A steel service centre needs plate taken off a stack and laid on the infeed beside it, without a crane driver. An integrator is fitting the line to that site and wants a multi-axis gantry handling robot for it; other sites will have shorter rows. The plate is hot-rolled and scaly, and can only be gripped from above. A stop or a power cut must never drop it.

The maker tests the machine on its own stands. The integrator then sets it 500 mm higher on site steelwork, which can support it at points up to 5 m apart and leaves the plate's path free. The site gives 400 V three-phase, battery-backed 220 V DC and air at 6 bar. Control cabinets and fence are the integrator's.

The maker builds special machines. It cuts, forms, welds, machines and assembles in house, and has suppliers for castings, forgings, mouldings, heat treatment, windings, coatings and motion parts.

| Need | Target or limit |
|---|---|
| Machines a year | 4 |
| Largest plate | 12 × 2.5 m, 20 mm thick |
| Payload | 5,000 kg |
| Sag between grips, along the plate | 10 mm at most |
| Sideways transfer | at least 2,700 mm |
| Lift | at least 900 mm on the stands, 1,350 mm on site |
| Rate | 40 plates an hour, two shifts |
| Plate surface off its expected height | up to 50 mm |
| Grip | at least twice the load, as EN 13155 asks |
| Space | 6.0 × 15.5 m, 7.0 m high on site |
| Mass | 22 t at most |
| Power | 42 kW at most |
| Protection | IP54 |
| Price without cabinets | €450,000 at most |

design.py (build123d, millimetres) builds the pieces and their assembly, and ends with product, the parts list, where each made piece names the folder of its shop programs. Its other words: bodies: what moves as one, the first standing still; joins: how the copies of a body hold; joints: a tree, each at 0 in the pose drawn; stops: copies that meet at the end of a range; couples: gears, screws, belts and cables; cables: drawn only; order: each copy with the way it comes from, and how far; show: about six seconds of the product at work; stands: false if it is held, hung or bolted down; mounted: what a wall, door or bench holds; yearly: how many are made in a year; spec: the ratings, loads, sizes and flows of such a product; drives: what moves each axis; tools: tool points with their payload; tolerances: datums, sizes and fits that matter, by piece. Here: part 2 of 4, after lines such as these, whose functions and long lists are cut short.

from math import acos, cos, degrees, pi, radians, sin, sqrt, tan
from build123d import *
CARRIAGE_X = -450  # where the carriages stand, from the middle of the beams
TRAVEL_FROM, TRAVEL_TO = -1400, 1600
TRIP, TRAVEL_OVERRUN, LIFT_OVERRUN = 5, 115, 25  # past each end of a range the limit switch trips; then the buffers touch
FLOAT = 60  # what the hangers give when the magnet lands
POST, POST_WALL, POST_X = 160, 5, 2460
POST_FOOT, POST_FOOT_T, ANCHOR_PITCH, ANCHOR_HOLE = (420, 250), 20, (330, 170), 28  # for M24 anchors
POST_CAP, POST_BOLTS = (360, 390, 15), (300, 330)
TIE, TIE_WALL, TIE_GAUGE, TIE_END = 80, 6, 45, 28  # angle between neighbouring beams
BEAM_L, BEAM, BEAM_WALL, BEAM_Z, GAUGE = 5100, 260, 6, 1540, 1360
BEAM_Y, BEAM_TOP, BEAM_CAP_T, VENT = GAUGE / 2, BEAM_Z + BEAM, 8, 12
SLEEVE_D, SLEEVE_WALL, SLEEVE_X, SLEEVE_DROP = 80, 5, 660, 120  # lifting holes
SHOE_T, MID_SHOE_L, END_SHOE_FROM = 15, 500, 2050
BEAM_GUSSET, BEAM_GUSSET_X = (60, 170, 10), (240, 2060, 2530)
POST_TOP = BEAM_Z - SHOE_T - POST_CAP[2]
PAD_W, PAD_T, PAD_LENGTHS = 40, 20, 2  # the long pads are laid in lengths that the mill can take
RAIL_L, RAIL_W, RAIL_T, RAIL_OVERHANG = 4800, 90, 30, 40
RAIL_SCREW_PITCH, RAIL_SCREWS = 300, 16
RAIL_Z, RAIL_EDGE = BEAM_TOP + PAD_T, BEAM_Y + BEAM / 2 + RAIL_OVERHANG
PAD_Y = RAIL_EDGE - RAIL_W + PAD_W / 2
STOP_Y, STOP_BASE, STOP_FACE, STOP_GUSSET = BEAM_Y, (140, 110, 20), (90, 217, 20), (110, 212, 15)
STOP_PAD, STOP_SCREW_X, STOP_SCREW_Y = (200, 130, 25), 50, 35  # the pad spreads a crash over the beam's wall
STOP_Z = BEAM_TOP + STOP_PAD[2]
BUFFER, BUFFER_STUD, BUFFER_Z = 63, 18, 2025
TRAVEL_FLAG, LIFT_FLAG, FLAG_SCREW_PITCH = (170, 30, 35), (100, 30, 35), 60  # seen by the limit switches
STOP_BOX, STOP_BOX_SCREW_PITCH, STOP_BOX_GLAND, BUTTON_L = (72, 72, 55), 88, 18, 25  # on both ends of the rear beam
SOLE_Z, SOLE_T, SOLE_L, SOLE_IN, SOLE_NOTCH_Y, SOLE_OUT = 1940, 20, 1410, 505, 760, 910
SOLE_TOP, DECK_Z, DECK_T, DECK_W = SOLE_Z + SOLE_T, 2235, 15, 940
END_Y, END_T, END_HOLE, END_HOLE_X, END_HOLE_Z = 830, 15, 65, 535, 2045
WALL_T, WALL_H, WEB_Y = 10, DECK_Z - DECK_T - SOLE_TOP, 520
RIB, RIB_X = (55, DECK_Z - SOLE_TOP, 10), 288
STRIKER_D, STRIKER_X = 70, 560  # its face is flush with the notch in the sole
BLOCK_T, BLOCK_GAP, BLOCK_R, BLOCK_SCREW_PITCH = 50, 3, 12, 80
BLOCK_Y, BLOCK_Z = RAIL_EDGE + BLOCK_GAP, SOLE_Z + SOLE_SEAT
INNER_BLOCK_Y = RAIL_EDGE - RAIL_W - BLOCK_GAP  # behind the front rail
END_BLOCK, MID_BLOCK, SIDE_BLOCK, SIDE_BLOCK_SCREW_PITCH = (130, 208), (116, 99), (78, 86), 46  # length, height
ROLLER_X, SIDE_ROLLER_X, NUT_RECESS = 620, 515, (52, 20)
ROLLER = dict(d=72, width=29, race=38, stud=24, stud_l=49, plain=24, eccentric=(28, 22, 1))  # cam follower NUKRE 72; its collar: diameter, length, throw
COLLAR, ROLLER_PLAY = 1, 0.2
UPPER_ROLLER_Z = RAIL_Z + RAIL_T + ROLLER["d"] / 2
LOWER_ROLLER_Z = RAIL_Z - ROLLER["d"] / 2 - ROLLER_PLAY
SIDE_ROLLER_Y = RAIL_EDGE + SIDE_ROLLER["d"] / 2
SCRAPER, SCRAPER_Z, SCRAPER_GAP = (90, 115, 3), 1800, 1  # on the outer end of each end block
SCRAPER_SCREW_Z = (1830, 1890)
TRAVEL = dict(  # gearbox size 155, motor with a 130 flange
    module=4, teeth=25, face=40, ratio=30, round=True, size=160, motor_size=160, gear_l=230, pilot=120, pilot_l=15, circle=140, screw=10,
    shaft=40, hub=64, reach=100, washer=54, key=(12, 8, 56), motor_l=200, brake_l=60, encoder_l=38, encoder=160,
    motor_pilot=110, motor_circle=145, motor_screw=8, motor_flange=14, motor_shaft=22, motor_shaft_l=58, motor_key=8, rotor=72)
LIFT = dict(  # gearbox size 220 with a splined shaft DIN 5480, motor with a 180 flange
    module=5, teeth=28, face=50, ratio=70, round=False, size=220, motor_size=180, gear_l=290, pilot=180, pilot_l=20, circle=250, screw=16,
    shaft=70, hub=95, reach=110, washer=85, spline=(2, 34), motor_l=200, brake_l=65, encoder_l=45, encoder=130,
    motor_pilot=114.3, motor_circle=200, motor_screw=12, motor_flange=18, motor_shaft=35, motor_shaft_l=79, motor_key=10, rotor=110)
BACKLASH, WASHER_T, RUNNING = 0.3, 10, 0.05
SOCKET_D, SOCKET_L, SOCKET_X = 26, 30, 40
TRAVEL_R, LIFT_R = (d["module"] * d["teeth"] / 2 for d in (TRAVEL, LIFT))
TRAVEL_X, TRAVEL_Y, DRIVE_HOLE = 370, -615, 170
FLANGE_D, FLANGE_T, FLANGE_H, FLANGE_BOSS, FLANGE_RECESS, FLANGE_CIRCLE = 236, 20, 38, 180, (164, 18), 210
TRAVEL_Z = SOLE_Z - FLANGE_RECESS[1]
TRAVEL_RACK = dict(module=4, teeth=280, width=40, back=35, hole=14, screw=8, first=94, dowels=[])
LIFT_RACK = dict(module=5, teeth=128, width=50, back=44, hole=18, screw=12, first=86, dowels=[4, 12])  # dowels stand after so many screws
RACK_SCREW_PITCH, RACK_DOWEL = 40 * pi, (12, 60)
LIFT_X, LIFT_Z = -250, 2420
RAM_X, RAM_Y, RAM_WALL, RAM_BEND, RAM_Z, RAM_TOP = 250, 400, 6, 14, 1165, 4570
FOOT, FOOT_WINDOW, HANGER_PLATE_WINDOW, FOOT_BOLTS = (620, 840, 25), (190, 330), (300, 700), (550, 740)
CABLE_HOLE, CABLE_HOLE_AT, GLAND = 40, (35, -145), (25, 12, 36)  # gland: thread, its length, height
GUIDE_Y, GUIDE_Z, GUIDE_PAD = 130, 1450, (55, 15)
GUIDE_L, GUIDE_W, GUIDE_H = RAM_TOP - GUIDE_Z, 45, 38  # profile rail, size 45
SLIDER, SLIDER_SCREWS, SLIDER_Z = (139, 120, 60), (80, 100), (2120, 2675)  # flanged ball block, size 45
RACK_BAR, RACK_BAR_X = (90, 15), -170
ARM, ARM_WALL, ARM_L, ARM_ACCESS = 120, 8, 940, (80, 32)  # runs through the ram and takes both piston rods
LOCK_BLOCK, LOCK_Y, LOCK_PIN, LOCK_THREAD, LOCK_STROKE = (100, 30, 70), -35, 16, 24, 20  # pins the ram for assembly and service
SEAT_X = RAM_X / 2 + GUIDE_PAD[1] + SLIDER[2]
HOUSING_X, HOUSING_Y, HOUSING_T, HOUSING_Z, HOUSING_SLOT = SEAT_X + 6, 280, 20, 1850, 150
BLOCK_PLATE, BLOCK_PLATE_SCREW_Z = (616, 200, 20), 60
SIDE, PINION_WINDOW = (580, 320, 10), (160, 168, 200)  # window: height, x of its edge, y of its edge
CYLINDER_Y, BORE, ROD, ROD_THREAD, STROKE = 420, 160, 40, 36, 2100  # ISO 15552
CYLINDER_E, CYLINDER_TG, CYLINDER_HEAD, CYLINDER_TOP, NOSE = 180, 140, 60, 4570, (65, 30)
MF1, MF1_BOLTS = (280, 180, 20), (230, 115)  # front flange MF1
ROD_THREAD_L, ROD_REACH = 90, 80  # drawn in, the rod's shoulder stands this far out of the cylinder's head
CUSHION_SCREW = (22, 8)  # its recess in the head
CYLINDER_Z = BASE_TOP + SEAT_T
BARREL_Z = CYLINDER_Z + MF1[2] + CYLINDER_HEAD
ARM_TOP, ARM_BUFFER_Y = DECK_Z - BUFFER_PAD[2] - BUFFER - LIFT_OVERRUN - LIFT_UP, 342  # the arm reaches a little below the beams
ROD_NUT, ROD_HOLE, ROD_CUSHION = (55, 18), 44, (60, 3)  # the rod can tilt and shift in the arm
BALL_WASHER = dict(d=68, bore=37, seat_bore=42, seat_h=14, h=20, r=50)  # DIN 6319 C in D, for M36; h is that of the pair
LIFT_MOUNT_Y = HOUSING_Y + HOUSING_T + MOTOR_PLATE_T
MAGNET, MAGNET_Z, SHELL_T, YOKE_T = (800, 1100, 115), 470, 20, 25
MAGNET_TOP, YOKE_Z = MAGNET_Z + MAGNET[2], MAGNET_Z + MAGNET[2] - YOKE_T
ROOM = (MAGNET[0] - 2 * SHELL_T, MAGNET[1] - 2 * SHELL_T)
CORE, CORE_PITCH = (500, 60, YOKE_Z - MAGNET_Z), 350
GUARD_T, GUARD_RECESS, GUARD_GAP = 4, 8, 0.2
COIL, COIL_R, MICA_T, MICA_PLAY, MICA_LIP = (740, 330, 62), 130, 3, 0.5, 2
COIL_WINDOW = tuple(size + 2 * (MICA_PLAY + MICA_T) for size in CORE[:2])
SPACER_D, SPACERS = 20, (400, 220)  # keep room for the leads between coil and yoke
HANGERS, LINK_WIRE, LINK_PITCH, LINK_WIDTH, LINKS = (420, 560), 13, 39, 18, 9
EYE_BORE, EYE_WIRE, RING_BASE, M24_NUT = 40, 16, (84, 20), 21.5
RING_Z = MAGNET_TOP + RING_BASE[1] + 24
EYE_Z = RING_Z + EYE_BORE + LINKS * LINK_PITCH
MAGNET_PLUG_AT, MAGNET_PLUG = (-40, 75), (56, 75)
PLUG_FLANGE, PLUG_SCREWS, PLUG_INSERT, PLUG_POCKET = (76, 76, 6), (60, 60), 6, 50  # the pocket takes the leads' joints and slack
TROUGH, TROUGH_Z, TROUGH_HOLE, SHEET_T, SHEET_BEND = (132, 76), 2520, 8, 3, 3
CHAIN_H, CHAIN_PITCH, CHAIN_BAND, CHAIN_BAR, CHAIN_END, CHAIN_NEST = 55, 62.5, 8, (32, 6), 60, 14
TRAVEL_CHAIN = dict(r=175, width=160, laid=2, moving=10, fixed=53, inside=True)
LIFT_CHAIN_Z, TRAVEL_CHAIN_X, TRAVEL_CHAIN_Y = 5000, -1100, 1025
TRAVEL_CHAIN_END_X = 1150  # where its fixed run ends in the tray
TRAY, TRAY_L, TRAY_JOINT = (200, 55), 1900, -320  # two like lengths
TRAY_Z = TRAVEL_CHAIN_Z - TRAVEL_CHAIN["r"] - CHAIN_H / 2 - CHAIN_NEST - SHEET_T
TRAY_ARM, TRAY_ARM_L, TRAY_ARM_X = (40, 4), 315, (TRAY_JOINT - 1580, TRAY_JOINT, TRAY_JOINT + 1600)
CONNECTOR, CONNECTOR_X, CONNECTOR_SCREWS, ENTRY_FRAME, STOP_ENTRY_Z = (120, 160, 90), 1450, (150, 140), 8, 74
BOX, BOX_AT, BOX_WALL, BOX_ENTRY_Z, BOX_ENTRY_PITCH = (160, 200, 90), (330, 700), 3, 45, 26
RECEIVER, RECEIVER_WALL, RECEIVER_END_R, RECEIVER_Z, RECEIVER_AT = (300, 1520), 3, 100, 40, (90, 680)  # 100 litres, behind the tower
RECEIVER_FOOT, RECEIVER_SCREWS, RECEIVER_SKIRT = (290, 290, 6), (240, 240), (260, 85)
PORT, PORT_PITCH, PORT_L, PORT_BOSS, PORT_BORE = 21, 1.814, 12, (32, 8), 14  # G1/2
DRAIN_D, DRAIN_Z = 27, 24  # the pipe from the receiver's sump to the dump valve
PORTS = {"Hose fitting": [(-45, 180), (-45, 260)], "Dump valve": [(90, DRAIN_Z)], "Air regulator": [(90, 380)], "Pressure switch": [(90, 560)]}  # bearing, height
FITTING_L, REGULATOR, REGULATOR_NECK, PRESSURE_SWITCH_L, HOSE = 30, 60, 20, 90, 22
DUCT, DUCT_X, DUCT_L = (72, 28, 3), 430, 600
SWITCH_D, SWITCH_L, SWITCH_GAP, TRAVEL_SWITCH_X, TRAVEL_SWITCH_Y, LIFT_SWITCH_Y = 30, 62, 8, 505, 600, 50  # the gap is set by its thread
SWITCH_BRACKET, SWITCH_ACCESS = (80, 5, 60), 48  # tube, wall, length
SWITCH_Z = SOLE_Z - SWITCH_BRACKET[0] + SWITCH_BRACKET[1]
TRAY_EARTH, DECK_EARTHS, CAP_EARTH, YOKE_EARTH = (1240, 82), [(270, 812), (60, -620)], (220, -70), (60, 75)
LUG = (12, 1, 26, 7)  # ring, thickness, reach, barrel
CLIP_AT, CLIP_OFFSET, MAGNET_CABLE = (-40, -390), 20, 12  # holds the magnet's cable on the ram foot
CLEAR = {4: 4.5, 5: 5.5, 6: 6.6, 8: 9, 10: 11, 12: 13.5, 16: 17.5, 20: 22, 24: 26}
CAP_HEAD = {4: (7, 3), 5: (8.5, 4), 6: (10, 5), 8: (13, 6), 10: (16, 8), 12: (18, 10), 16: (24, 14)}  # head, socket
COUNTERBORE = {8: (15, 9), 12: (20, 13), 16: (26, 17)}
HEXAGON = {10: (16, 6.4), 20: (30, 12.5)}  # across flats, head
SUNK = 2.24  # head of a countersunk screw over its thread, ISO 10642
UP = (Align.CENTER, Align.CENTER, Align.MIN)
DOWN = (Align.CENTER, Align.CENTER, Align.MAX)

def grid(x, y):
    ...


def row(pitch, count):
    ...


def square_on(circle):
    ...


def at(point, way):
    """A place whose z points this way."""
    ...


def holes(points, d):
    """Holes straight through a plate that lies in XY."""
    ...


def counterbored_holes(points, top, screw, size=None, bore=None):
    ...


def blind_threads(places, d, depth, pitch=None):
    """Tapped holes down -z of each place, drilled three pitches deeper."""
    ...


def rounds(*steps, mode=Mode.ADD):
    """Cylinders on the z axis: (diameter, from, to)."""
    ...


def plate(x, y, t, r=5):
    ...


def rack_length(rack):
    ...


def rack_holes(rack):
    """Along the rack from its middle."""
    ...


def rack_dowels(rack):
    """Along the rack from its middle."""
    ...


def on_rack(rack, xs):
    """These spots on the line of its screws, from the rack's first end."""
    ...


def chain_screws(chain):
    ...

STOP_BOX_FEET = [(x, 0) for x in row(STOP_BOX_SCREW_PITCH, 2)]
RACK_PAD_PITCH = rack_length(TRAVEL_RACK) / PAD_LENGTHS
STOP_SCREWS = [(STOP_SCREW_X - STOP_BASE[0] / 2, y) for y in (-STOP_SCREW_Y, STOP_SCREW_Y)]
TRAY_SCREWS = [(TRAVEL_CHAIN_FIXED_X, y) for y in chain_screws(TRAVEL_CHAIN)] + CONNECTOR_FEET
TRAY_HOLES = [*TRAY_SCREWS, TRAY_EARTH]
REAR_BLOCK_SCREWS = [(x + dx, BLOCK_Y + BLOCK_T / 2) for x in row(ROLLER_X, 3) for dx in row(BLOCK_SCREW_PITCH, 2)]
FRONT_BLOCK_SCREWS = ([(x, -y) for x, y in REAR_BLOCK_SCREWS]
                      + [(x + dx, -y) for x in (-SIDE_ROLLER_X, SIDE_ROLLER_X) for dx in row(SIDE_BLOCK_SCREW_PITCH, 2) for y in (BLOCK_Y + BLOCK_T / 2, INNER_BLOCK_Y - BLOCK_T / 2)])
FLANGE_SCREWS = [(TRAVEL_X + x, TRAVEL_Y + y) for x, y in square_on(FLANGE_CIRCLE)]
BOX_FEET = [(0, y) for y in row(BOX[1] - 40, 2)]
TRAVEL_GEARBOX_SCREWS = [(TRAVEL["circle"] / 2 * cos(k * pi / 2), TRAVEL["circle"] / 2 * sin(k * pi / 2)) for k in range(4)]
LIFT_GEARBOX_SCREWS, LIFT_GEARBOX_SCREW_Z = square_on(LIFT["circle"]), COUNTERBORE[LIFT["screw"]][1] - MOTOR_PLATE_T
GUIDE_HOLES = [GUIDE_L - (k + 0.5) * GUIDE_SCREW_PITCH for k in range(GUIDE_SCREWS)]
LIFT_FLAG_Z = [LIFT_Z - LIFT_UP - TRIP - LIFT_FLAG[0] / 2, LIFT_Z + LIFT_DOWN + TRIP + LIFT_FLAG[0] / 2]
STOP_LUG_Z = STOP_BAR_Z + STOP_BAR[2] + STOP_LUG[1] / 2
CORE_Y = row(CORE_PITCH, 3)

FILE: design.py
PLUG_BOLTS = [(MAGNET_PLUG_AT[0] + x, MAGNET_PLUG_AT[1] + y) for x, y in grid(*PLUG_SCREWS)]
GUARD_Z = MAGNET_Z + GUARD_RECESS
FORMER_Z, FORMER_H = GUARD_Z + GUARD_T, COIL[2] + 2 * MICA_T
LEAD_ROOM = YOKE_Z - FORMER_Z - FORMER_H


def make_magnet_yoke():
    with BuildPart() as part:
        plate(*ROOM, YOKE_T, 0)
        holes(grid(*HANGERS), 24)
        holes([MAGNET_PLUG_AT], PLUG_POCKET)
        blind_threads([Pos(x, y, YOKE_T) for x, y in PLUG_BOLTS], 6, 13)
        holes([YOKE_EARTH], 6)
    return part.part


def make_long_pole():
    with BuildPart() as part:
        Box(MAGNET[1], SHELL_T, MAGNET[2], align=UP)
    return part.part


def make_short_pole():
    with BuildPart() as part:
        Box(ROOM[0], SHELL_T, MAGNET[2], align=UP)
    return part.part


def make_magnet_core():
    """Its lower face is the inner pole, which is milled in one plane with the outer poles."""
    with BuildPart() as part:
        Box(*CORE, align=UP)
    return part.part


def make_magnet_guard():
    with BuildPart() as part:
        with BuildSketch():
            Rectangle(*[size - GUARD_GAP for size in ROOM])
            with Locations(*[(0, y) for y in CORE_Y]):
                Rectangle(*[size + GUARD_GAP for size in CORE[:2]], mode=Mode.SUBTRACT)
        extrude(amount=GUARD_T)
    return part.part


def make_coil_former():
    """Mica cheeks and sleeve part the winding from guard, core and leads."""
    with BuildPart() as part:
        with BuildSketch(Plane.XY, Plane.XY.offset(FORMER_H - MICA_T)):
            RectangleRounded(COIL[0] + 2 * MICA_LIP, COIL[1] + 2 * MICA_LIP, COIL_R + MICA_LIP)
        extrude(amount=MICA_T)
        plate(*COIL_WINDOW, FORMER_H, MICA_T)
        with Locations(*[(x, y, FORMER_H) for x, y in grid(*SPACERS)]):
            Cylinder(SPACER_D / 2, LEAD_ROOM, align=UP)
        Box(CORE[0] + 2 * MICA_PLAY, CORE[1] + 2 * MICA_PLAY, FORMER_H, align=UP, mode=Mode.SUBTRACT)
    return part.part


def make_magnet_coil():
    with BuildPart() as part:
        with BuildSketch(Plane.XY.offset(MICA_T)):
            RectangleRounded(*COIL[:2], COIL_R)
            RectangleRounded(*COIL_WINDOW, MICA_T, mode=Mode.SUBTRACT)
        extrude(amount=COIL[2])
    return part.part


def make_potting():
    """Fills all that the cores and coils leave."""
    inside = make_magnet_core(), make_coil_former(), make_magnet_coil()
    with BuildPart() as part:
        plate(*ROOM, YOKE_Z - FORMER_Z, 0)
        with Locations(*[(0, y) for y in CORE_Y]):
            for piece in inside:
                add(piece, mode=Mode.SUBTRACT)
    return part.part


# ================================================================ bought: hangers
def make_load_ring():
    with BuildPart() as part:
        Cone(RING_BASE[0] / 2, RING_BASE[0] / 3, RING_BASE[1], align=UP)
        rounds((24, 1 - YOKE_T, 0))
        with Locations(at((0, 0, RING_Z - MAGNET_TOP), (0, 1, 0))):
            Torus((EYE_BORE + EYE_WIRE) / 2, EYE_WIRE / 2)
    return part.part


EYE_SHANK = (RAM_Z - 2 * FOOT[2] - FLOAT - EYE_Z, RAM_Z - EYE_Z + 48)  # from its collar to its tip


def make_eye_bolt():
    with BuildPart() as part:
        with Locations(at((0, 0, 0), (0, 1, 0))):
            Torus((EYE_BORE + EYE_WIRE) / 2, EYE_WIRE / 2)
        rounds((38, EYE_BORE / 2 + 4, EYE_SHANK[0]), (24, *EYE_SHANK))
    return part.part


def make_hanger_chain():
    r, straight = (LINK_WIDTH + LINK_WIRE) / 2, LINK_PITCH - LINK_WIDTH
    with BuildPart() as part:
        for k in range(LINKS):
            low, high = (0 if k == 0 else 0.5), (0 if k == LINKS - 1 else 0.5)  # neighbours bed into each other
            plane = (Plane.YZ if k % 2 == 0 else Plane.XZ).shift_origin((0, 0, (k + 0.5) * LINK_PITCH + (low - high) / 2))
            add(chain_link(plane, straight - low - high, r))
    return part.part


def chain_link(plane, straight, r):
    with BuildPart() as part:
        with BuildLine(plane) as path:
            Line((r, -straight / 2), (r, straight / 2))
            CenterArc((0, straight / 2), r, 0, 180)
            Line((-r, straight / 2), (-r, -straight / 2))
            CenterArc((0, -straight / 2), r, 180, 180)
        with BuildSketch(Plane(origin=plane.from_local_coords((r, -straight / 2)), z_dir=plane.y_dir)):
            RegularPolygon(LINK_WIRE / 2, 12)
        sweep(path=path.wire())
    return part.part


def make_magnet_plug():
    d, h = MAGNET_PLUG
    with BuildPart() as part:
        plate(*PLUG_FLANGE)
        rounds((PLUG_POCKET - 10, -PLUG_INSERT, 0), (d, 0, 12), (d - 10, 12, 30), (d - 4, 30, 50), (d - 26, 50, h))
        holes(grid(*PLUG_SCREWS), CLEAR[6])
    return part.part


# ================================================================ bought: guides, rollers and buffers
def guide_profile(play):
    half = [(GUIDE_W / 2, 0), (GUIDE_W / 2, 10), (16, 16), (16, 22), (GUIDE_W / 2, 28), (GUIDE_W / 2, 34), (18, GUIDE_H)]
    with BuildSketch(Plane.YZ) as section:
        Polygon(*half, *[(-y, z) for y, z in half[::-1]], align=None)
        if play:
            offset(amount=play, kind=Kind.INTERSECTION)
    return section.sketch


def make_profile_rail():
    with BuildPart() as part:
        extrude(guide_profile(0), amount=GUIDE_L, dir=(1, 0, 0))
        counterbored_holes([(x, 0) for x in GUIDE_HOLES], GUIDE_H, 12, (20, 17))
    return part.part


def make_ball_block():
    length, width, height = SLIDER
    with BuildPart() as part:
        with Locations((0, 0, height)):
            Box(length - 40, width, 18, align=DOWN)
            Box(length - 40, 86, height - 10, align=DOWN)
        with Locations((0, 0, height - 1)):
            Box(length, 84, height - 11, align=DOWN)  # end caps with their seals
        extrude(guide_profile(RUNNING), amount=length, both=True, mode=Mode.SUBTRACT)
        with Locations(*[(x, y, height) for x, y in grid(*SLIDER_SCREWS)]):
            Cylinder(6, 18, align=DOWN, mode=Mode.SUBTRACT)
    return part.part


def make_follower_stud(size):
    """Its flange bears on z = 0. A key in either end turns an eccentric stud until the roller bears, before the nut is tightened."""
    top = COLLAR + size["width"]
    with BuildPart() as part:
        rounds((size["stud"], -size["stud_l"], 0), (size["race"] + 8, 0, COLLAR + 3), (size["race"], 0, top), (size["race"] + 8, top - 3, top))
        if "eccentric" in size:
            d, length, throw = size["eccentric"]
            with Locations((-throw, 0)):
                Cylinder(d / 2, length, align=DOWN)
        with BuildSketch(Plane.XY.offset(top), Plane.XY.offset(8 - size["stud_l"])):
            RegularPolygon(4, 6, major_radius=False)
        extrude(amount=-8, mode=Mode.SUBTRACT)
    return part.part


def make_follower_ring(size):
    top = COLLAR + size["width"]
    with BuildPart() as part:
        rounds((size["d"], COLLAR, top))
        chamfer(part.edges().filter_by(GeomType.CIRCLE), 1)
        rounds((size["race"] + RUNNING, 0, top), (size["race"] + 9, 0, COLLAR + 3 + RUNNING), (size["race"] + 9, top - 3 - RUNNING, top), mode=Mode.SUBTRACT)
    return part.part


def make_buffer():
    with BuildPart() as part:
        rounds((BUFFER, 0, BUFFER))
        fillet(part.edges().sort_by(Axis.Z)[-1], 10)
        rounds((12, -BUFFER_STUD, 0))
    return part.part


PLUNGER_L, PLUNGER_COLLAR = 40, (19, 15, 30)  # collar: diameter, from, to


def make_lock_plunger():
    """Its hexagon bears on z = 0."""
    d, low, high = PLUNGER_COLLAR
    with BuildPart() as part:
        rounds((LOCK_THREAD, -BLOCK_PLATE[2], PLUNGER_L))
        with BuildSketch():
            RegularPolygon(13.5, 6, major_radius=False)
        extrude(amount=10)
        rounds((LOCK_PIN + RUNNING, -BLOCK_PLATE[2], PLUNGER_L), (d + RUNNING, low - LOCK_STROKE, high), mode=Mode.SUBTRACT)
    return part.part


def make_lock_pin():
    knob = PLUNGER_L + LOCK_STROKE
    with BuildPart() as part:
        rounds((LOCK_PIN, -BLOCK_PLATE[2], knob), PLUNGER_COLLAR, (40, knob, knob + 20))
        chamfer(part.faces().sort_by(Axis.Z)[0].edges(), 1)
        fillet(part.faces().sort_by(Axis.Z)[-1].edges(), 6)
    return part.part


# ================================================================ bought: gearing and motors
def make_rack(rack):
    """Along x from the middle of a gap; the pitch line lies on y = 0 and the teeth point to +y."""
    m, slope = rack["module"], tan(radians(20))
    tip, root = pi * m / 4 - m * slope, pi * m / 4 + 1.25 * m * slope
    flanks = [((k + 0.5) * pi * m + x, y) for k in range(rack["teeth"]) for x, y in ((-root, -1.25 * m), (-tip, m), (tip, m), (root, -1.25 * m))]
    with BuildPart() as part:
        with BuildSketch():
            Polygon((0, -1.25 * m), (0, -rack["back"]), (rack_length(rack), -rack["back"]), (rack_length(rack), -1.25 * m), *flanks[::-1], align=None)
        extrude(amount=rack["width"])
        counterbored_holes(on_rack(rack, rack_holes(rack)), rack["width"], rack["screw"])
        for spot in on_rack(rack, rack_dowels(rack)):
            holes([spot], RACK_DOWEL[0])
    return part.part


def involute_outline(module, teeth):
    """A tooth stands on +x."""
    r = module * teeth / 2
    base, tip, root = r * cos(radians(20)), r + module, r - 1.25 * module
    involute = lambda radius: tan(acos(base / radius)) - acos(base / radius)
    half = lambda radius: (pi * module / 2 - BACKLASH) / (2 * r) + involute(r) - involute(radius)
    radii = [base + (tip - base) * (k / 5) ** 1.5 for k in range(6)]
    with BuildSketch() as outline:
        with BuildLine():
            for k in range(teeth):
                point = lambda radius, angle: (radius * cos(2 * pi * k / teeth + angle), radius * sin(2 * pi * k / teeth + angle))
                for side in (-1, 1):
                    Line(point(root, side * half(base)), point(base, side * half(base)))
                    Spline(*[point(radius, side * half(radius)) for radius in radii])
                ThreePointArc(point(tip, -half(tip)), point(tip, 0), point(tip, half(tip)))
                ThreePointArc(point(root, half(base)), point(root, pi / teeth), point(root, 2 * pi / teeth - half(base)))
        make_face()
    return outline.sketch


def shoulder(drive):
    return -drive["pilot_l"] - 3


def shaft_end(drive):
    return WASHER_T + 2 - drive["reach"]


def key_place(drive):
    """The middle of the key's underside; DIN 6885 sinks it 0.6 of its height."""
    return (drive["shaft"] / 2 - 0.6 * drive["key"][1], 0, (shoulder(drive) + shaft_end(drive)) / 2)


def key_solid(drive, mode=Mode.ADD):
    width, height, length = drive["key"]
    with BuildSketch(Plane(origin=key_place(drive), x_dir=(0, 0, 1), z_dir=(1, 0, 0))) as outline:
        SlotOverall(length, width)
    extrude(outline.sketch, amount=height, mode=mode)


def make_key(drive):
    with BuildPart() as part:
        key_solid(drive)
    return part.part


def spline_outline(drive, play=0):
    """DIN 5480, with straight flanks"""
    module, teeth = drive["spline"]
    tip, root = drive["shaft"] / 2 + play, drive["shaft"] / 2 - module + play
    corners = [(r, 2 * pi * (k + share) / teeth) for k in range(teeth) for share, r in ((0, root), (0.2, tip), (0.5, tip), (0.7, root))]
    with BuildSketch() as outline:
        Polygon(*[(r * cos(angle), r * sin(angle)) for r, angle in corners], align=None)
    return outline.sketch


def make_pinion(drive):
    reach, bore = drive["reach"], drive["shaft"]
    with BuildPart() as part:
        extrude(Pos(0, 0, -reach) * involute_outline(drive["module"], drive["teeth"]), amount=drive["face"], dir=(0, 0, 1))
        rounds((drive["hub"], -reach, shoulder(drive)))
        rounds((drive["washer"] + 2, -reach, WASHER_T - reach), mode=Mode.SUBTRACT)
        if "spline" in drive:
            extrude(spline_outline(drive, RUNNING / 2), amount=reach, dir=(0, 0, -1), mode=Mode.SUBTRACT)
            rounds((bore + 1, shoulder(drive) - 3, 0), mode=Mode.SUBTRACT)
        else:
            width, height, _ = drive["key"]
            rounds((bore, -reach, 0), mode=Mode.SUBTRACT)
            Box(key_place(drive)[0] + height + 0.3, width, reach, align=(Align.MIN, Align.CENTER, Align.MAX), mode=Mode.SUBTRACT)
        with Locations((0, 0, shoulder(drive))):
            Cone(bore / 2, bore / 2 + 1, 1, align=DOWN, mode=Mode.SUBTRACT)
    return part.part


def frame_outline(drive, size, z, fluted=False):
    """The section of a gearbox or motor; flutes leave room for the motor's screws and their key."""
    with BuildSketch(Plane.XY.offset(z)) as outline:
        Circle(size / 2) if drive["round"] else RectangleRounded(size, size, 12)
        if fluted:
            with PolarLocations(drive["motor_circle"] / 2 + 20, 4, start_angle=45):
                SlotCenterToCenter(40, (CAP_HEAD[drive["motor_screw"]][0] + 4) * (1 if drive["round"] else 1.6), mode=Mode.SUBTRACT)
    return outline.sketch


def carrier_top(drive):
    return drive["gear_l"] - drive["motor_shaft_l"] - 30


def gearbox_threads(drive):
    points = TRAVEL_GEARBOX_SCREWS if drive["round"] else LIFT_GEARBOX_SCREWS
    return ([(drive["screw"], (x, y, 0), (x, y, 2 * drive["screw"] + 4)) for x, y in points]
            + [(drive["motor_screw"], (x, y, drive["gear_l"]), (x, y, drive["gear_l"] - 2 * drive["motor_screw"] - 4)) for x, y in square_on(drive["motor_circle"])])


def tapped(threads):
    """Plain tapped holes of a bought unit: (diameter, mouth, floor)."""
    for d, mouth, floor in threads:
        with Locations(at(mouth, Vector(mouth) - Vector(floor))):
            Cylinder(d / 2, (Vector(mouth) - Vector(floor)).length, align=DOWN, mode=Mode.SUBTRACT)


def make_gearbox(drive):
    top, length = carrier_top(drive), drive["gear_l"]
    with BuildPart() as part:
        extrude(frame_outline(drive, drive["size"], 0), amount=40)
        rounds((drive["size"] - 6, 40, top + 10), (drive["pilot"] - RUNNING, -drive["pilot_l"], 0))  # ring gear, spigot
        extrude(frame_outline(drive, drive["size"], top + 10), amount=length - top - 10)
        rounds((drive["hub"] + RUNNING, -drive["pilot_l"], 30), (drive["size"] - 40, 30 - RUNNING, top + RUNNING), (30 + RUNNING, top, top + 20),
               (drive["motor_shaft"] + 34, top + 20 - RUNNING, length - 12 + RUNNING), (drive["motor_shaft"] + 12, top + 20, length),
               (drive["motor_pilot"], length - 7, length), mode=Mode.SUBTRACT)
        tapped(gearbox_threads(drive))
    return part.part


def shaft_thread(drive):
    return [(12, (0, 0, shaft_end(drive)), (0, 0, shaft_end(drive) + 28))]


def make_gearbox_output(drive):
    with BuildPart() as part:
        rounds((drive["hub"], shoulder(drive), 30), (drive["size"] - 42, 30, carrier_top(drive)))
        if "spline" in drive:
            extrude(spline_outline(drive), amount=-shaft_end(drive), dir=(0, 0, -1))
        else:
            rounds((drive["shaft"], shaft_end(drive), 0))
            chamfer(part.faces().sort_by(Axis.Z)[0].edges(), 1)
            key_solid(drive, Mode.SUBTRACT)
        rounds((31, carrier_top(drive) - 41, carrier_top(drive)), mode=Mode.SUBTRACT)
        tapped(shaft_thread(drive))
    return part.part


def make_gearbox_input(drive):
    top, length = carrier_top(drive), drive["gear_l"]
    with BuildPart() as part:
        rounds((30, top - 40, top + 20), (drive["motor_shaft"] + 28, top + 20, length - 12))  # sun shaft, hub
        rounds((drive["motor_shaft"], length - drive["motor_shaft_l"] - 2, length), mode=Mode.SUBTRACT)
        with Locations((0, 0, length)):
            Box(drive["motor_shaft"] / 2 + 3.3, drive["motor_key"], drive["motor_shaft_l"], align=(Align.MIN, Align.CENTER, Align.MAX), mode=Mode.SUBTRACT)
    return part.part


def make_motor(drive):
    """The stator in its end shields; the flange lies on z = 0."""
    length = drive["motor_l"]
    with BuildPart() as part:
        extrude(frame_outline(drive, drive["motor_size"], 0), amount=drive["motor_flange"])
        extrude(frame_outline(drive, drive["motor_size"], 0, True), amount=length)
        rounds((drive["motor_pilot"] - RUNNING, -5, 0))
        rounds((drive["motor_shaft"] + 3 + RUNNING, -5, length), (drive["rotor"] + 2, 35 - RUNNING, length - 25 + RUNNING), mode=Mode.SUBTRACT)
        holes(square_on(drive["motor_circle"]), CLEAR[drive["motor_screw"]])
    return part.part


def make_motor_rotor(drive):
    length, brake = drive["motor_l"], drive["motor_l"] + drive["brake_l"]
    with BuildPart() as part:
        rounds((drive["motor_shaft"], -drive["motor_shaft_l"], 0), (drive["motor_shaft"] + 3, -5, brake), (drive["rotor"], 35, length - 25),
               (drive["rotor"] + 20, length + 15, length + 23), (10, brake, brake + 15), (50, brake + 15, brake + 17))  # brake disc, code disc
        with Locations((0, 0, -14)):
            Box(drive["motor_shaft"] / 2 + 3, drive["motor_key"], drive["motor_shaft_l"] - 18, align=(Align.MIN, Align.CENTER, Align.MAX))  # key
    return part.part


def make_motor_brake(drive):
    length = drive["motor_l"]
    with BuildPart() as part:
        extrude(frame_outline(drive, drive["motor_size"], length, True), amount=drive["brake_l"])
        rounds((drive["motor_shaft"] + 5, length, length + drive["brake_l"]), (drive["rotor"] + 24, length + 14.7, length + 23.3), mode=Mode.SUBTRACT)
    return part.part


def motor_top(drive):
    return drive["motor_l"] + drive["brake_l"] + drive["encoder_l"]


def make_motor_encoder(drive):
    """With the keyed sockets for power and brake, and for the encoder."""
    z, top = drive["motor_l"] + drive["brake_l"], motor_top(drive)
    with BuildPart() as part:
        extrude(frame_outline(drive, drive["motor_size"], z, True), amount=drive["encoder_l"])
        rounds((drive["encoder"], z, top), mode=Mode.INTERSECT)
        rounds((60, z, z + 25), mode=Mode.SUBTRACT)
        with Locations((0, -SOCKET_X, top), (0, SOCKET_X, top)):
            Cylinder(SOCKET_D / 2, SOCKET_L, align=UP)
    return part.part


# ================================================================ bought: air cylinders; z = 0 under the flange
TIE_BOLTS, TIE_BOLT_L = grid(CYLINDER_TG, CYLINDER_TG), 30  # screw each end cap into the barrel
BARREL_ENDS = [(BARREL_Z - CYLINDER_Z, 1), (CYLINDER_TOP - CYLINDER_HEAD - CYLINDER_Z, -1)]


def tie_threads(z, way, length):
    return [(16, (x, y, z), (x, y, z + way * length)) for x, y in TIE_BOLTS]


def make_cylinder_head():
    top = MF1[2] + CYLINDER_HEAD
    with BuildPart() as part:
        plate(*MF1, 10)
        plate(CYLINDER_E, CYLINDER_E, top, 22)
        rounds((NOSE[0] - RUNNING, -NOSE[1], 0))
        with Locations(at((0, -CYLINDER_E / 2, top - CYLINDER_HEAD / 2), (0, -1, 0))):
            Cylinder(CUSHION_SCREW[0] / 2, CUSHION_SCREW[1], align=DOWN, mode=Mode.SUBTRACT)
        with Locations(at((CYLINDER_E / 2, 0, top - CYLINDER_HEAD / 2), (1, 0, 0))):
            Cylinder(16, 25, align=UP)  # push-in fitting, G3/4
        with Locations(*[(x, y, top) for x, y in TIE_BOLTS]):
            Cylinder(8, TIE_BOLT_L, align=UP)
        holes([(0, 0)], ROD + RUNNING)
        holes(grid(*MF1_BOLTS), 18)
    return part.part


def make_cylinder_barrel():
    with BuildPart() as part:
        with BuildSketch(Plane.XY.offset(BARREL_Z - CYLINDER_Z)):
            Circle(BORE / 2 + 6)
            with PolarLocations(CYLINDER_TG / sqrt(2) - 8, 4, start_angle=45):
                SlotCenterToCenter(16, 26)  # lobes
            Circle(BORE / 2, mode=Mode.SUBTRACT)
        extrude(amount=CYLINDER_TOP - CYLINDER_HEAD - BARREL_Z)
        tapped([hole for end in BARREL_ENDS for hole in tie_threads(*end, TIE_BOLT_L + 5)])
    return part.part


def make_cylinder_cap():
    top = CYLINDER_TOP - CYLINDER_Z
    with BuildPart() as part:
        with BuildSketch(Plane.XY.offset(top - CYLINDER_HEAD)):
            RectangleRounded(CYLINDER_E, CYLINDER_E, 30)
        extrude(amount=CYLINDER_HEAD)
        with BuildSketch(Plane.XY.offset(top)):
            with Locations(*TIE_BOLTS):
                RegularPolygon(10, 6, major_radius=False)
            Circle(15)  # silencer
        extrude(amount=12)
        with Locations(*[(x, y, top - CYLINDER_HEAD) for x, y in TIE_BOLTS]):
            Cylinder(8, TIE_BOLT_L, align=DOWN)
    return part.part


ROD_SHOULDER = ARM_TOP + ROD_CUSHION[1] + ROD_NUT[1] - CYLINDER_Z
ROD_END = ROD_SHOULDER - ROD_THREAD_L
PISTON_ROOM = MF1[2] - ROD_REACH - ROD_SHOULDER  # the way up: the buffers can give 39 before the pistons reach their caps


def make_piston_rod():
    barrel = CYLINDER_TOP - CYLINDER_HEAD - BARREL_Z
    piston = CYLINDER_TOP - CYLINDER_HEAD - CYLINDER_Z - PISTON_ROOM
    with BuildPart() as part:
        rounds((ROD_THREAD, ROD_END, 0), (ROD, ROD_SHOULDER, piston), (BORE - 2 * RUNNING, piston - (barrel - STROKE), piston))
    return part.part


def washer_ball(mode):
    """The sphere on which the two washers bear; it meets the seat's rim 2 inside its edge."""
    w = BALL_WASHER
    with Locations((0, 0, w["seat_h"] + sqrt(w["r"] ** 2 - (w["d"] / 2 - 2) ** 2))):
        Sphere(w["r"], mode=mode)


def make_rod_seat_washer():
    """Its flat face bears on the arm, at z = 0, and can slide there."""
    w = BALL_WASHER
    with BuildPart() as part:
        rounds((w["d"], 0, w["seat_h"]))
        washer_ball(Mode.SUBTRACT)
        holes([(0, 0)], w["seat_bore"])
    return part.part


def make_rod_ball_washer():
    w = BALL_WASHER
    with BuildPart() as part:
        rounds((w["d"], 0, w["h"]))
        washer_ball(Mode.INTERSECT)
        holes([(0, 0)], w["bore"])
    return part.part


def make_rod_cushion():
    with BuildPart() as part:
        rounds((ROD_CUSHION[0], 0, ROD_CUSHION[1]))
        holes([(0, 0)], BALL_WASHER["bore"])
    return part.part


# ================================================================ bought: cable chains, boxes, switches, air
def make_chain_loop(chain):
    """The moving part of an energy chain: the bend, centred on the origin and bulging to +y, with the run that ends on the mover at +x."""
    r, width, (bar, bar_t) = chain["r"], chain["width"], CHAIN_BAR
    steps, runs = round(pi * r / CHAIN_PITCH), ((-1, chain["laid"]), (1, chain["moving"]))
    links = [Pos(side * r, -(k + 0.5) * CHAIN_PITCH) * Rot(0, 0, 90 - 90 * side) for side, count in runs for k in range(count - (side > 0))]
    links += [Rot(0, 0, (k + 0.5) * 180 / steps) * Pos(r, 0) for k in range(steps)]
    end = (r + (CHAIN_H - bar_t) / 2 * (-1 if chain["inside"] else 1), CHAIN_END / 2 - chain["moving"] * CHAIN_PITCH)
    with BuildPart() as part:
        with BuildSketch(Plane.XY.offset(width / 2 - CHAIN_BAND)):
            Circle(r + CHAIN_H / 2)
            Circle(r - CHAIN_H / 2, mode=Mode.SUBTRACT)
            Rectangle(4 * r, 2 * r, align=(Align.CENTER, Align.MAX), mode=Mode.SUBTRACT)
            for side, count in runs:
                with Locations((side * r, 0)):
                    Rectangle(CHAIN_H, count * CHAIN_PITCH, align=(Align.CENTER, Align.MAX))
        extrude(amount=CHAIN_BAND)
        mirror(about=Plane.XY)
        with BuildSketch():
            with Locations(*[link * Pos(side * (CHAIN_H / 2 - bar_t / 2 - 1), 0) for link in links for side in (-1, 1)]):
                Rectangle(bar_t, bar)
            with Locations(end):
                Rectangle(bar_t, CHAIN_END)
        extrude(amount=width / 2 - CHAIN_BAND, both=True)
        with Locations(*[at((*end, z), (1, 0, 0)) for z in chain_screws(chain)]):
            Cylinder(CLEAR[6] / 2, bar_t, mode=Mode.SUBTRACT)
    return part.part


def make_chain_run(chain):
    """The fixed part: the links that lie on z = 0 in the tray or trough, along x up to the fixed end link"""
    length, inside, (bar, bar_t) = chain["fixed"] * CHAIN_PITCH, chain["width"] + 1, CHAIN_BAR
    with BuildPart() as part:
        with Locations(*[(0, y) for y in row(inside + CHAIN_BAND, 2)]):
            Box(length, CHAIN_BAND, CHAIN_H, align=(Align.MIN, Align.CENTER, Align.MIN))
        with BuildSketch():
            with Locations(*[((k + 0.5) * CHAIN_PITCH, 0) for k in range(chain["fixed"] - 1)]):
                Rectangle(bar, inside)
            with Locations((length - CHAIN_END / 2, 0)):
                Rectangle(CHAIN_END, inside)
        extrude(amount=bar_t)
        holes([(length - CHAIN_END / 2, y) for y in chain_screws(chain)], CLEAR[6])
    return part.part

def make_base_connector():
    """Bulkhead housing: the chain's cables enter at -x, the cabinet's plugs at +x."""
    length, width, height = CONNECTOR
    with BuildPart() as part:
        plate(length, width, height, 8)
        plate(CONNECTOR_SCREWS[0] + 20, width, 6, 8)
        with BuildSketch(Plane.YZ.offset(length / 2)):
            with Locations((0, height - 28)):
                RectangleRounded(120, 43, 6)  # heavy-duty socket, size 24B
        extrude(amount=28)
        with BuildSketch(Plane.YZ.offset(-length / 2)):
            with Locations((0, CHAIN_NEST + CHAIN_H / 2 + 8)):
                RectangleRounded(width - 8, 40, 4)  # entry frame, whose grommets seal and grip the cables
        extrude(amount=-ENTRY_FRAME)
        with Locations(at((0, -width / 2, STOP_ENTRY_Z), (0, -1, 0))):
            Cylinder(10, STOP_BOX_GLAND, align=UP)  # gland of the stop buttons' cable
        holes(grid(*CONNECTOR_SCREWS)[::3], CLEAR[6])
    return part.part


STOP_BOX_THREAD = (22, (0, 0, STOP_BOX[2]), (0, 0, STOP_BOX[2] - 30))


def make_stop_box():
    """One cable enters at its back, another by the gland below."""
    with BuildPart() as part:
        plate(*STOP_BOX, 8)
        plate(STOP_BOX_SCREW_PITCH + 16, 30, 4)
        with Locations(at((0, -STOP_BOX[1] / 2, STOP_BOX[2] / 2), (0, -1, 0))):
            Cylinder(10, STOP_BOX_GLAND, align=UP)
        holes([(0, 0)], 8)
        holes(STOP_BOX_FEET, CLEAR[5])
        tapped([STOP_BOX_THREAD])
    return part.part


def make_stop_button():
    with BuildPart() as part:
        rounds((22, -BUTTON_L, 0), (30, 0, 20), (40, 20, 34))
        fillet(part.faces().sort_by(Axis.Z)[-1].edges(), 6)
    return part.part


BOX_POSTS = grid(BOX[0] - 16, BOX[1] - 16)
BOX_ENTRIES = row(BOX_ENTRY_PITCH, 4)


def box_threads():
    return [(5, (x, y, BOX[2]), (x, y, BOX[2] - 16)) for x, y in BOX_POSTS]


def make_terminal_box():
    with BuildPart() as part:
        plate(*BOX, 8)
        with BuildSketch(Plane.XY.offset(BOX_WALL)):
            RectangleRounded(BOX[0] - 2 * BOX_WALL, BOX[1] - 2 * BOX_WALL, 5)
            with Locations(*BOX_POSTS):
                Circle(8, mode=Mode.SUBTRACT)
        extrude(amount=BOX[2], mode=Mode.SUBTRACT)
        with Locations(*[at((x, side * BOX[1] / 2, BOX_ENTRY_Z), (0, side, 0)) for side in (-1, 1) for x in BOX_ENTRIES[1:]]):
            Cylinder(11, 18, align=UP)  # glands
            Cylinder(6.5, 40, mode=Mode.SUBTRACT)
        holes(BOX_FEET, CLEAR[6])
        tapped(box_threads())
    return part.part


def make_terminal_box_lid():
    with BuildPart() as part:
        plate(*BOX[:2], 8, 8)
        holes(BOX_POSTS, CLEAR[5])
    return part.part


def make_terminal_rail():
    """Terminal blocks on a 35 mm top-hat rail; they take the magnet's cable."""
    with BuildPart() as part:
        Box(BOX[0] - 2 * BOX_WALL - 10, 27, 7, align=UP)
        with Locations((0, 0, 7)):
            Box(BOX[0] - 2 * BOX_WALL - 10, 35, 1, align=UP)
        with Locations(*[(BOX_ENTRIES[-1] + x, 0, 8) for x in row(8.2, 3)]):
            Box(8, 70, 48, align=UP)
    return part.part


def make_input_module():
    """Two hooks reach under the rail's lips."""
    half = [(35, 68), (35, 8), (21, 8), (21, 18), (19, 18), (19, 5), (17.8, 5), (17, 7), (17.6, 7), (17.6, 18), (16, 18), (16, 8)]
    with BuildPart() as part:
        with BuildSketch(Plane.YZ.offset(BOX_ENTRIES[1])):
            Polygon(*half[::-1], *[(-y, z) for y, z in half], align=None)
        extrude(amount=1.5 * BOX_ENTRY_PITCH - 3, both=True)
    return part.part


PORT_PLACES = {name: [Rot(0, 0, bearing) * Pos(RECEIVER[0] / 2 + PORT_BOSS[1], 0, z) * Location(Plane.YZ) for bearing, z in ports] for name, ports in PORTS.items()}
PORT_PLACES["Safety valve"] = [Pos(0, 0, RECEIVER_Z + RECEIVER[1] + PORT_BOSS[1])]
BOSSES = [place for places in PORT_PLACES.values() for place in places]


def receiver_threads():
    return [(PORT, tuple(boss.position), tuple((boss * Pos(0, 0, -2 * PORT_BOSS[1])).position)) for boss in BOSSES]


def vessel(inset):
    with BuildPart() as part:
        rounds((RECEIVER[0] - 2 * inset, RECEIVER_Z + inset, RECEIVER_Z + RECEIVER[1] - inset))
        fillet(part.edges().filter_by(GeomType.CIRCLE), RECEIVER_END_R - inset)
    return part.part


def make_air_receiver():
    """Condensate runs into a sump under its floor, and through the skirt to the dump valve."""
    outside, inside = vessel(0), vessel(RECEIVER_WALL)
    sump_z, drain_l = DRAIN_Z - PORT_BOSS[0] / 2, RECEIVER[0] / 2 + PORT_BOSS[1]
    with BuildPart() as part:
        plate(*RECEIVER_FOOT, 15)
        rounds((RECEIVER_SKIRT[0], 0, RECEIVER_SKIRT[1]))
        rounds((RECEIVER_SKIRT[0] - 2 * RECEIVER_WALL, 0, RECEIVER_SKIRT[1]), mode=Mode.SUBTRACT)
        add(outside)
        add(inside, mode=Mode.SUBTRACT)
        with Locations(*BOSSES):
            Cylinder(PORT_BOSS[0] / 2, 2 * PORT_BOSS[1], align=DOWN)
        rounds((PORT_BOSS[0], sump_z, RECEIVER_Z))
        with Locations(*PORT_PLACES["Dump valve"]):
            Cylinder(DRAIN_D / 2, drain_l, align=DOWN)
            Cylinder(PORT_BORE / 2, drain_l, align=DOWN, mode=Mode.SUBTRACT)
        rounds((PORT_BOSS[0] - 2 * RECEIVER_WALL, sump_z + RECEIVER_WALL, RECEIVER_Z + RECEIVER_WALL), mode=Mode.SUBTRACT)
        holes(grid(*RECEIVER_SCREWS), CLEAR[12])
        tapped(receiver_threads())
    return part.part


def port_stud():
    """What is screwed into the receiver bears on z = 0 with its hexagon."""
    rounds((PORT, -PORT_L, 0))
    with BuildSketch() as hexagon:
        RegularPolygon(13.5, 6, major_radius=False)
    extrude(hexagon.sketch, amount=10)


def make_hose_fitting():
    with BuildPart() as part:
        port_stud()
        rounds((HOSE + 4, 0, FITTING_L))
        holes([(0, 0)], PORT_BORE)
    return part.part


def make_safety_valve():
    with BuildPart() as part:
        port_stud()
        rounds((24, 0, 65), (14, 65, 75))
    return part.part


def make_dump_valve():
    with BuildPart() as part:
        port_stud()
        rounds((32, 10, 60), (24, 60, 100))  # body, silencer
        with Locations(at((0, 0, 35), (0, 1, 0))):
            Cylinder(7, 32, align=UP)
        with Locations((-10, 32, 35)):
            Box(100, 4, 20, align=(Align.MIN, Align.MIN, Align.CENTER))
    return part.part


def make_regulator():
    """Its knob points to +y, its inlet to -x."""
    middle = REGULATOR_NECK + REGULATOR / 2
    with BuildPart() as part:
        port_stud()
        rounds((24, 0, REGULATOR_NECK))
        with Locations((0, 0, middle)):
            Box(REGULATOR, REGULATOR, REGULATOR)
        for way, d, length in (((0, 1, 0), 44, REGULATOR), ((-1, 0, 0), 26, FITTING_L)):
            with Locations(at((0, 0, middle), way)):
                Cylinder(d / 2, REGULATOR / 2 + length, align=UP)
    return part.part


def make_pressure_switch():
    with BuildPart() as part:
        port_stud()
        rounds((26, 0, PRESSURE_SWITCH_L - 30), (15, 0, PRESSURE_SWITCH_L))
    return part.part


def make_earth_lug():
    """Its barrel points to +x."""
    ring, t, reach, barrel = LUG
    with BuildPart() as part:
        rounds((ring, 0, t))
        Box(reach - 10, barrel, t, align=(Align.MIN, Align.CENTER, Align.MIN))
        with Locations((reach, 0, 0)):
            Box(14, barrel, barrel, align=(Align.MAX, Align.CENTER, Align.MIN))
        holes([(0, 0)], 6.4)
    return part.part


def make_cable_gland():
    d, length, height = GLAND
    with BuildPart() as part:
        rounds((d, -length, 0), (d + 2, 0, height))
        for z, flats_l in ((0, 6), (height - 22, 14)):
            with BuildSketch(Plane.XY.offset(z)):
                RegularPolygon(15, 6, major_radius=False)
            extrude(amount=flats_l)
        holes([(0, 0)], MAGNET_CABLE)
    return part.part


def make_cable_clip():
    """Its screw stands on the origin; the cable runs along y."""
    r = MAGNET_CABLE / 2 + 3
    with BuildPart() as part:
        with Locations((-8, 0, 0)):
            Box(CLIP_OFFSET + 8, 15, 2, align=(Align.MIN, Align.CENTER, Align.MIN))
        with Locations(at((CLIP_OFFSET, 0, r + 0.5), (0, 1, 0))):
            Cylinder(r, 15)
            Cylinder(MAGNET_CABLE / 2, 15, mode=Mode.SUBTRACT)
        holes([(0, 0)], CLEAR[6])
    return part.part


TRAVEL_SWITCH_REACH = SWITCH_Z - BEAM_TOP - TRAVEL_FLAG[2] - SWITCH_GAP
LIFT_SWITCH_REACH = HOUSING_X + SIDE[2] - RAM_X / 2 - LIFT_FLAG[2] - SWITCH_GAP


def make_limit_switch(reach):
    """Its lock nut bears on z = 0; the sensing face lies reach below."""
    with BuildPart() as part:
        rounds((SWITCH_D, -reach, SWITCH_L - reach), (15, 0, SWITCH_L + 30 - reach))
        with BuildSketch():
            RegularPolygon(18, 6, major_radius=False)
        extrude(amount=6)
    return part.part


# ================================================================ bought: screws and nuts
def make_cap_screw(d, length):
    head, socket = CAP_HEAD[d]
    with BuildPart() as part:
        rounds((d, -length, 0), (head, 0, d))
        with BuildSketch(Plane.XY.offset(d)):
            RegularPolygon(socket / 2, 6, major_radius=False)
        extrude(amount=-0.55 * d, mode=Mode.SUBTRACT)
    return part.part


def make_sunk_screw(d, length):
    with BuildPart() as part:
        rounds((d, -length, 0))
        Cone(d / 2, SUNK * d / 2, (SUNK - 1) * d / 2, align=DOWN)
        with BuildSketch():
            RegularPolygon(d / 3, 6, major_radius=False)
        extrude(amount=-0.4 * d, mode=Mode.SUBTRACT)
    return part.part


def make_hex_bolt(d, length):
    flats, head = HEXAGON[d]
    with BuildPart() as part:
        with BuildSketch():
            RegularPolygon(flats / 2, 6, major_radius=False)
        extrude(amount=head)
        rounds((d, -length, 0))
    return part.part


def make_dowel(d, length):
    with BuildPart() as part:
        rounds((d, 0, length))
        chamfer(part.edges().filter_by(GeomType.CIRCLE), d / 10)
    return part.part


def make_nut(d, flats, height):
    with BuildPart() as part:
        with BuildSketch():
            RegularPolygon(flats / 2, 6, major_radius=False)
            Circle(d / 2, mode=Mode.SUBTRACT)
        extrude(amount=height)
    return part.part


# ================================================================ where the copies of one unit stand
HALF = Rot(0, 0, 180)
FACING_FRONT, FACING_RIGHT = Location(Plane.XZ), Location(Plane.YZ)  # plates on edge, their y upward
BEAMS = [Pos(0, -BEAM_Y, 0), HALF * Pos(0, -BEAM_Y, 0)]
POSTS = [beam * Pos(x, 0, 0) for beam in BEAMS for x in (-POST_X, 0, POST_X)]
END_POSTS = [0, 2, 3, 5]
STOP_X = (TRAVEL_FROM - TRAVEL_OVERRUN - STRIKER_X - BUFFER, TRAVEL_TO + TRAVEL_OVERRUN + STRIKER_X + BUFFER)
STOPS = [Pos(x, y, STOP_Z) * turn * Pos(STOP_BASE[0] / 2 - 5, 0, 0) for y in (-STOP_Y, STOP_Y) for x, turn in zip(STOP_X, (HALF, Pos()))]
STOP_FACES = [stop * Pos(5 - STOP_BASE[0] / 2, 0, STOP_BASE[2]) for stop in STOPS]
RAILS = [beam * Pos(0, BEAM_Y - PAD_Y, RAIL_Z) for beam in BEAMS]
TRAVEL_RACK_AT = Pos(CARRIAGE_X + TRAVEL_X - TRAVEL_RACK["first"] * pi * TRAVEL["module"], TRAVEL_Y - TRAVEL_R, RAIL_Z)
LIFT_RACK_AT = Location(Plane((LIFT_X + LIFT_R, RAM_Y / 2 + RACK_BAR[1], LIFT_Z + LIFT_RACK["first"] * pi * LIFT["module"]), (0, 0, -1), (0, 1, 0)))
TRAVEL_AT = Pos(TRAVEL_X, TRAVEL_Y, TRAVEL_Z) * Rot(0, 0, -90)  # +x points at the rack
LIFT_AT = Location(Plane((LIFT_X, LIFT_MOUNT_Y, LIFT_Z), (1, 0, 0), (0, 1, 0)))
CYLINDERS = [Pos(0, y, CYLINDER_Z) for y in (-CYLINDER_Y, CYLINDER_Y)]
TRAY_TOP = TRAY_Z + SHEET_T
TIE_X = POST_X - POST_BOLTS[0] / 2
DOWNWARD = Rot(180, 0, 0)


def both(*places):
    """These places, and the same turned half round the unit's upright axis."""
    return [*places, *[HALF * place for place in places]]


def rib(x, y, z, angle):
    return Pos(x, y, z) * Rot(0, 0, angle) * FACING_FRONT


def on(places, points, z=0):
    return [place * Pos(x, y, z) for place in places for x, y in points]


def on_ram_side(y, z):
    return Location(Plane((RAM_X / 2, y, z), (0, 0, 1), (1, 0, 0)))


def rack_screws(place, rack):
    return on([place], on_rack(rack, rack_holes(rack)), rack["width"] - COUNTERBORE[rack["screw"]][1])


def post_bolt(post, x, y):
    """Where a tie ends, the head bears on the tie."""
    spot = (post * Pos(x, y, 0)).position
    return Pos(spot.X, spot.Y, BEAM_Z + TIE_WALL * (abs(abs(spot.X) - TIE_X) < 1))


GUIDES = both(*[on_ram_side(y, GUIDE_Z) * Pos(0, 0, GUIDE_PAD[1]) for y in (-GUIDE_Y, GUIDE_Y)])
BLOCK_PLATES = both(*[Pos(SEAT_X, 0, z) * FACING_RIGHT for z in SLIDER_Z])
ROLLER_SPOTS = [(-ROLLER_X, UPPER_ROLLER_Z), (ROLLER_X, UPPER_ROLLER_Z), (0, UPPER_ROLLER_Z), (-ROLLER_X, LOWER_ROLLER_Z), (ROLLER_X, LOWER_ROLLER_Z)]
ROLLERS = both(*[Location(Plane((x + ROLLER["eccentric"][2], -BLOCK_Y, z), (1, 0, 0), (0, 1, 0))) for x, z in ROLLER_SPOTS])
SIDE_BLOCKS = [Pos(x, -y, z) * turn * FACING_FRONT for x in (-SIDE_ROLLER_X, SIDE_ROLLER_X) for y, z, turn in ((BLOCK_Y, BLOCK_Z, Pos()), (INNER_BLOCK_Y, SOLE_Z, HALF))]
SIDE_ROLLERS = [block * at((0, -SIDE_BLOCK[1], SIDE_ROLLER_Y - BLOCK_Y), (0, -1, 0)) for block in SIDE_BLOCKS]
SCRAPERS = both(*[Pos(i * (ROLLER_X + END_BLOCK[0] / 2 + SCRAPER[2] / 2), -BLOCK_Y - BLOCK_T / 2, SCRAPER_Z) * FACING_RIGHT for i in (-1, 1)])
BEAM_CAPS = [beam * place for beam in BEAMS for place in both(Pos(BEAM_L / 2 - BEAM_CAP_T, 0, BEAM_Z + BEAM / 2) * FACING_RIGHT)]
STOP_BOXES = on(BEAM_CAPS[2:], [(0, 0)], BEAM_CAP_T)
LIFT_FLAGS = [on_ram_side(LIFT_SWITCH_Y, z) for z in LIFT_FLAG_Z]
STOP_LUG_AT = Pos(0, -RAM_Y / 2, STOP_LUG_Z) * FACING_FRONT
PLUNGER_AT = BLOCK_PLATES[1] * Pos(LOCK_Y, 0, BLOCK_PLATE[2])
UNDER_ARM = [Pos(0, y, ARM_TOP - ARM_WALL) * DOWNWARD for y in (-CYLINDER_Y, CYLINDER_Y)]
ORIGIN = [Pos()]
BOX_PLACE, RECEIVER_PLACE = Pos(*BOX_AT, DECK_Z), Pos(*RECEIVER_AT, DECK_Z)

FRAME_PLACES = {
    "Post foot": POSTS,
    "Post": on(POSTS, [(0, 0)], POST_FOOT_T),
    "Post gusset": [POSTS[k] * place for k in END_POSTS for place in both(rib(POST / 2, 0, POST_FOOT_T, 0))],
    "Post cap": on(POSTS, [(0, 0)], POST_TOP),
    "Post bolt": [post_bolt(post, x, y) for post in POSTS for x, y in grid(*POST_BOLTS)],
    "Post nut": [place * DOWNWARD for place in on(POSTS, grid(*POST_BOLTS), POST_TOP)],
    "Gauge tie": both(Pos(TIE_X - TIE_GAUGE, 0, BEAM_Z)),
    "Track beam": on(BEAMS, [(0, 0)], BEAM_Z + BEAM / 2),
    "Beam cap": BEAM_CAPS,
    "Lifting sleeve": [beam * Pos(x, 0, BEAM_TOP - SLEEVE_DROP) * FACING_FRONT for beam in BEAMS for x in (-SLEEVE_X, SLEEVE_X)],
    "Middle shoe": on(BEAMS, [(0, 0)], BEAM_Z - SHOE_T),
    "End shoe": [beam * place for beam in BEAMS for place in both(Pos(POST_X, 0, BEAM_Z - SHOE_T))],
    "Beam gusset": [beam * rib(i * x, j * BEAM / 2, BEAM_Z, 90 * j) for beam in BEAMS for x in BEAM_GUSSET_X for i in (-1, 1) for j in (-1, 1)],
    "Rail pad": on(RAILS, [(x, 0) for x in row(RAIL_L / PAD_LENGTHS, PAD_LENGTHS)], -PAD_T),
    "Track rail": RAILS,
    "Rail screw": on(RAILS, [(x, 0) for x in row(RAIL_SCREW_PITCH, RAIL_SCREWS)], RAIL_T),
    "Rack pad": on([TRAVEL_RACK_AT], on_rack(TRAVEL_RACK, row(RACK_PAD_PITCH, PAD_LENGTHS)), -PAD_T),
    "Travel rack": [TRAVEL_RACK_AT],
    "Travel rack screw": rack_screws(TRAVEL_RACK_AT, TRAVEL_RACK),
    "Stop pad": on(STOPS, [(0, 0)], -STOP_PAD[2]),
    "Stop base": STOPS,
    "Stop face": [face * FACING_RIGHT for face in STOP_FACES],
    "Stop gusset": [face * rib(STOP_FACE[2], 0, 0, 0) for face in STOP_FACES],
    "Stop screw": on(STOPS, STOP_SCREWS, STOP_BASE[2]),
    "Travel buffer": [face * at((0, 0, BUFFER_Z - STOP_Z - STOP_BASE[2]), (-1, 0, 0)) for face in STOP_FACES],
    "Travel flag": [Pos(TRAVEL_SWITCH_X + x + i * (TRIP + TRAVEL_FLAG[0] / 2), TRAVEL_SWITCH_Y, BEAM_TOP) for i, x in ((-1, TRAVEL_FROM), (1, TRAVEL_TO))],
    "Tray arm": [Pos(x, BEAM_Y + BEAM / 2, TRAY_Z - TRAY_ARM[0] / 2) * HALF * FACING_FRONT for x in TRAY_ARM_X],
    "Chain tray": [Pos(x, TRAVEL_CHAIN_Y, TRAY_Z) * FACING_RIGHT for x in (TRAY_JOINT - TRAY_L, TRAY_JOINT)],
    "Travel chain run": [Pos(TRAVEL_CHAIN_END_X - TRAVEL_CHAIN["fixed"] * CHAIN_PITCH, TRAVEL_CHAIN_Y, TRAY_TOP)],
    "Tray screw": on([Pos(0, TRAVEL_CHAIN_Y, TRAY_TOP)], TRAY_SCREWS, CHAIN_BAR[1]),
    "Tray nut": [place * DOWNWARD for place in on([Pos(0, TRAVEL_CHAIN_Y, TRAY_Z)], TRAY_HOLES)],
    "Frame earth lug": [Pos(TRAY_EARTH[0], TRAVEL_CHAIN_Y + TRAY_EARTH[1], TRAY_TOP)],
    "Base connector": [Pos(CONNECTOR_X, TRAVEL_CHAIN_Y, TRAY_TOP)],
    "Stop button box": STOP_BOXES,
    "Stop box screw": on(STOP_BOXES, STOP_BOX_FEET, 4),
    "Emergency stop button": on(STOP_BOXES, [(0, 0)], STOP_BOX[2]),
}

CARRIAGE_PLACES = {
    "Front sole": [Pos(0, 0, SOLE_Z)],
    "Rear sole": [Pos(0, 0, SOLE_Z)],
    "End plate": both(Pos(0, -END_Y, SOLE_TOP) * FACING_FRONT),
    "Carriage wall": both(Pos(DECK_W / 2 - WALL_T, 0, SOLE_TOP) * FACING_RIGHT),
    "Carriage web": both(Pos(0, -WEB_Y + WALL_T / 2, SOLE_TOP) * FACING_FRONT),
    "Carriage rib": both(*[rib(x, -END_Y - END_T, SOLE_TOP, -90) for x in (-RIB_X, RIB_X)]),
    "Deck": [Pos(0, 0, DECK_Z - DECK_T)],
    "Striker": [at((i * DECK_W / 2, y, BUFFER_Z), (i, 0, 0)) for y in (-STOP_Y, STOP_Y) for i in (-1, 1)],
    "Cable duct": [Pos(DUCT_X, DUCT_L / 2, DECK_Z) * FACING_FRONT],
    "End roller block": both(*[Pos(x, -BLOCK_Y, BLOCK_Z) * FACING_FRONT for x in (-ROLLER_X, ROLLER_X)]),
    "Side roller block": SIDE_BLOCKS,
    "Middle roller block": both(Pos(0, -BLOCK_Y, BLOCK_Z) * FACING_FRONT),
    "Roller block screw": on(ORIGIN, FRONT_BLOCK_SCREWS + REAR_BLOCK_SCREWS, SOLE_TOP),
    "Rail scraper": SCRAPERS,
    "Scraper screw": both(*[at((i * (ROLLER_X + END_BLOCK[0] / 2 + SCRAPER[2]), -BLOCK_Y - BLOCK_T / 2, z), (i, 0, 0)) for i in (-1, 1) for z in SCRAPER_SCREW_Z]),
    "Cam follower stud": ROLLERS,
    "Cam follower nut": [roller * Pos(0, 0, NUT_RECESS[1] - BLOCK_T) * DOWNWARD for roller in ROLLERS],
    "Side follower stud": SIDE_ROLLERS,
    "Drive flange": [Pos(TRAVEL_X, TRAVEL_Y, SOLE_Z)],
    "Drive flange screw": on(ORIGIN, FLANGE_SCREWS, SOLE_TOP),
    "Travel gearbox screw": [place * DOWNWARD for place in on([TRAVEL_AT], TRAVEL_GEARBOX_SCREWS, FLANGE_RECESS[1] - FLANGE_H)],
    "Switch bracket": [Pos(TRAVEL_SWITCH_X, TRAVEL_SWITCH_Y + SWITCH_BRACKET[2] / 2, SOLE_Z - SWITCH_BRACKET[0] / 2) * FACING_FRONT],
    "Travel limit switch": [Pos(TRAVEL_SWITCH_X, TRAVEL_SWITCH_Y, SWITCH_Z)],
    "Deck earth lug": [Pos(x, y, DECK_Z) * Rot(0, 0, 90) for x, y in DECK_EARTHS],
    "Front wall": [Pos(0, -HOUSING_Y, HOUSING_Z) * FACING_FRONT],
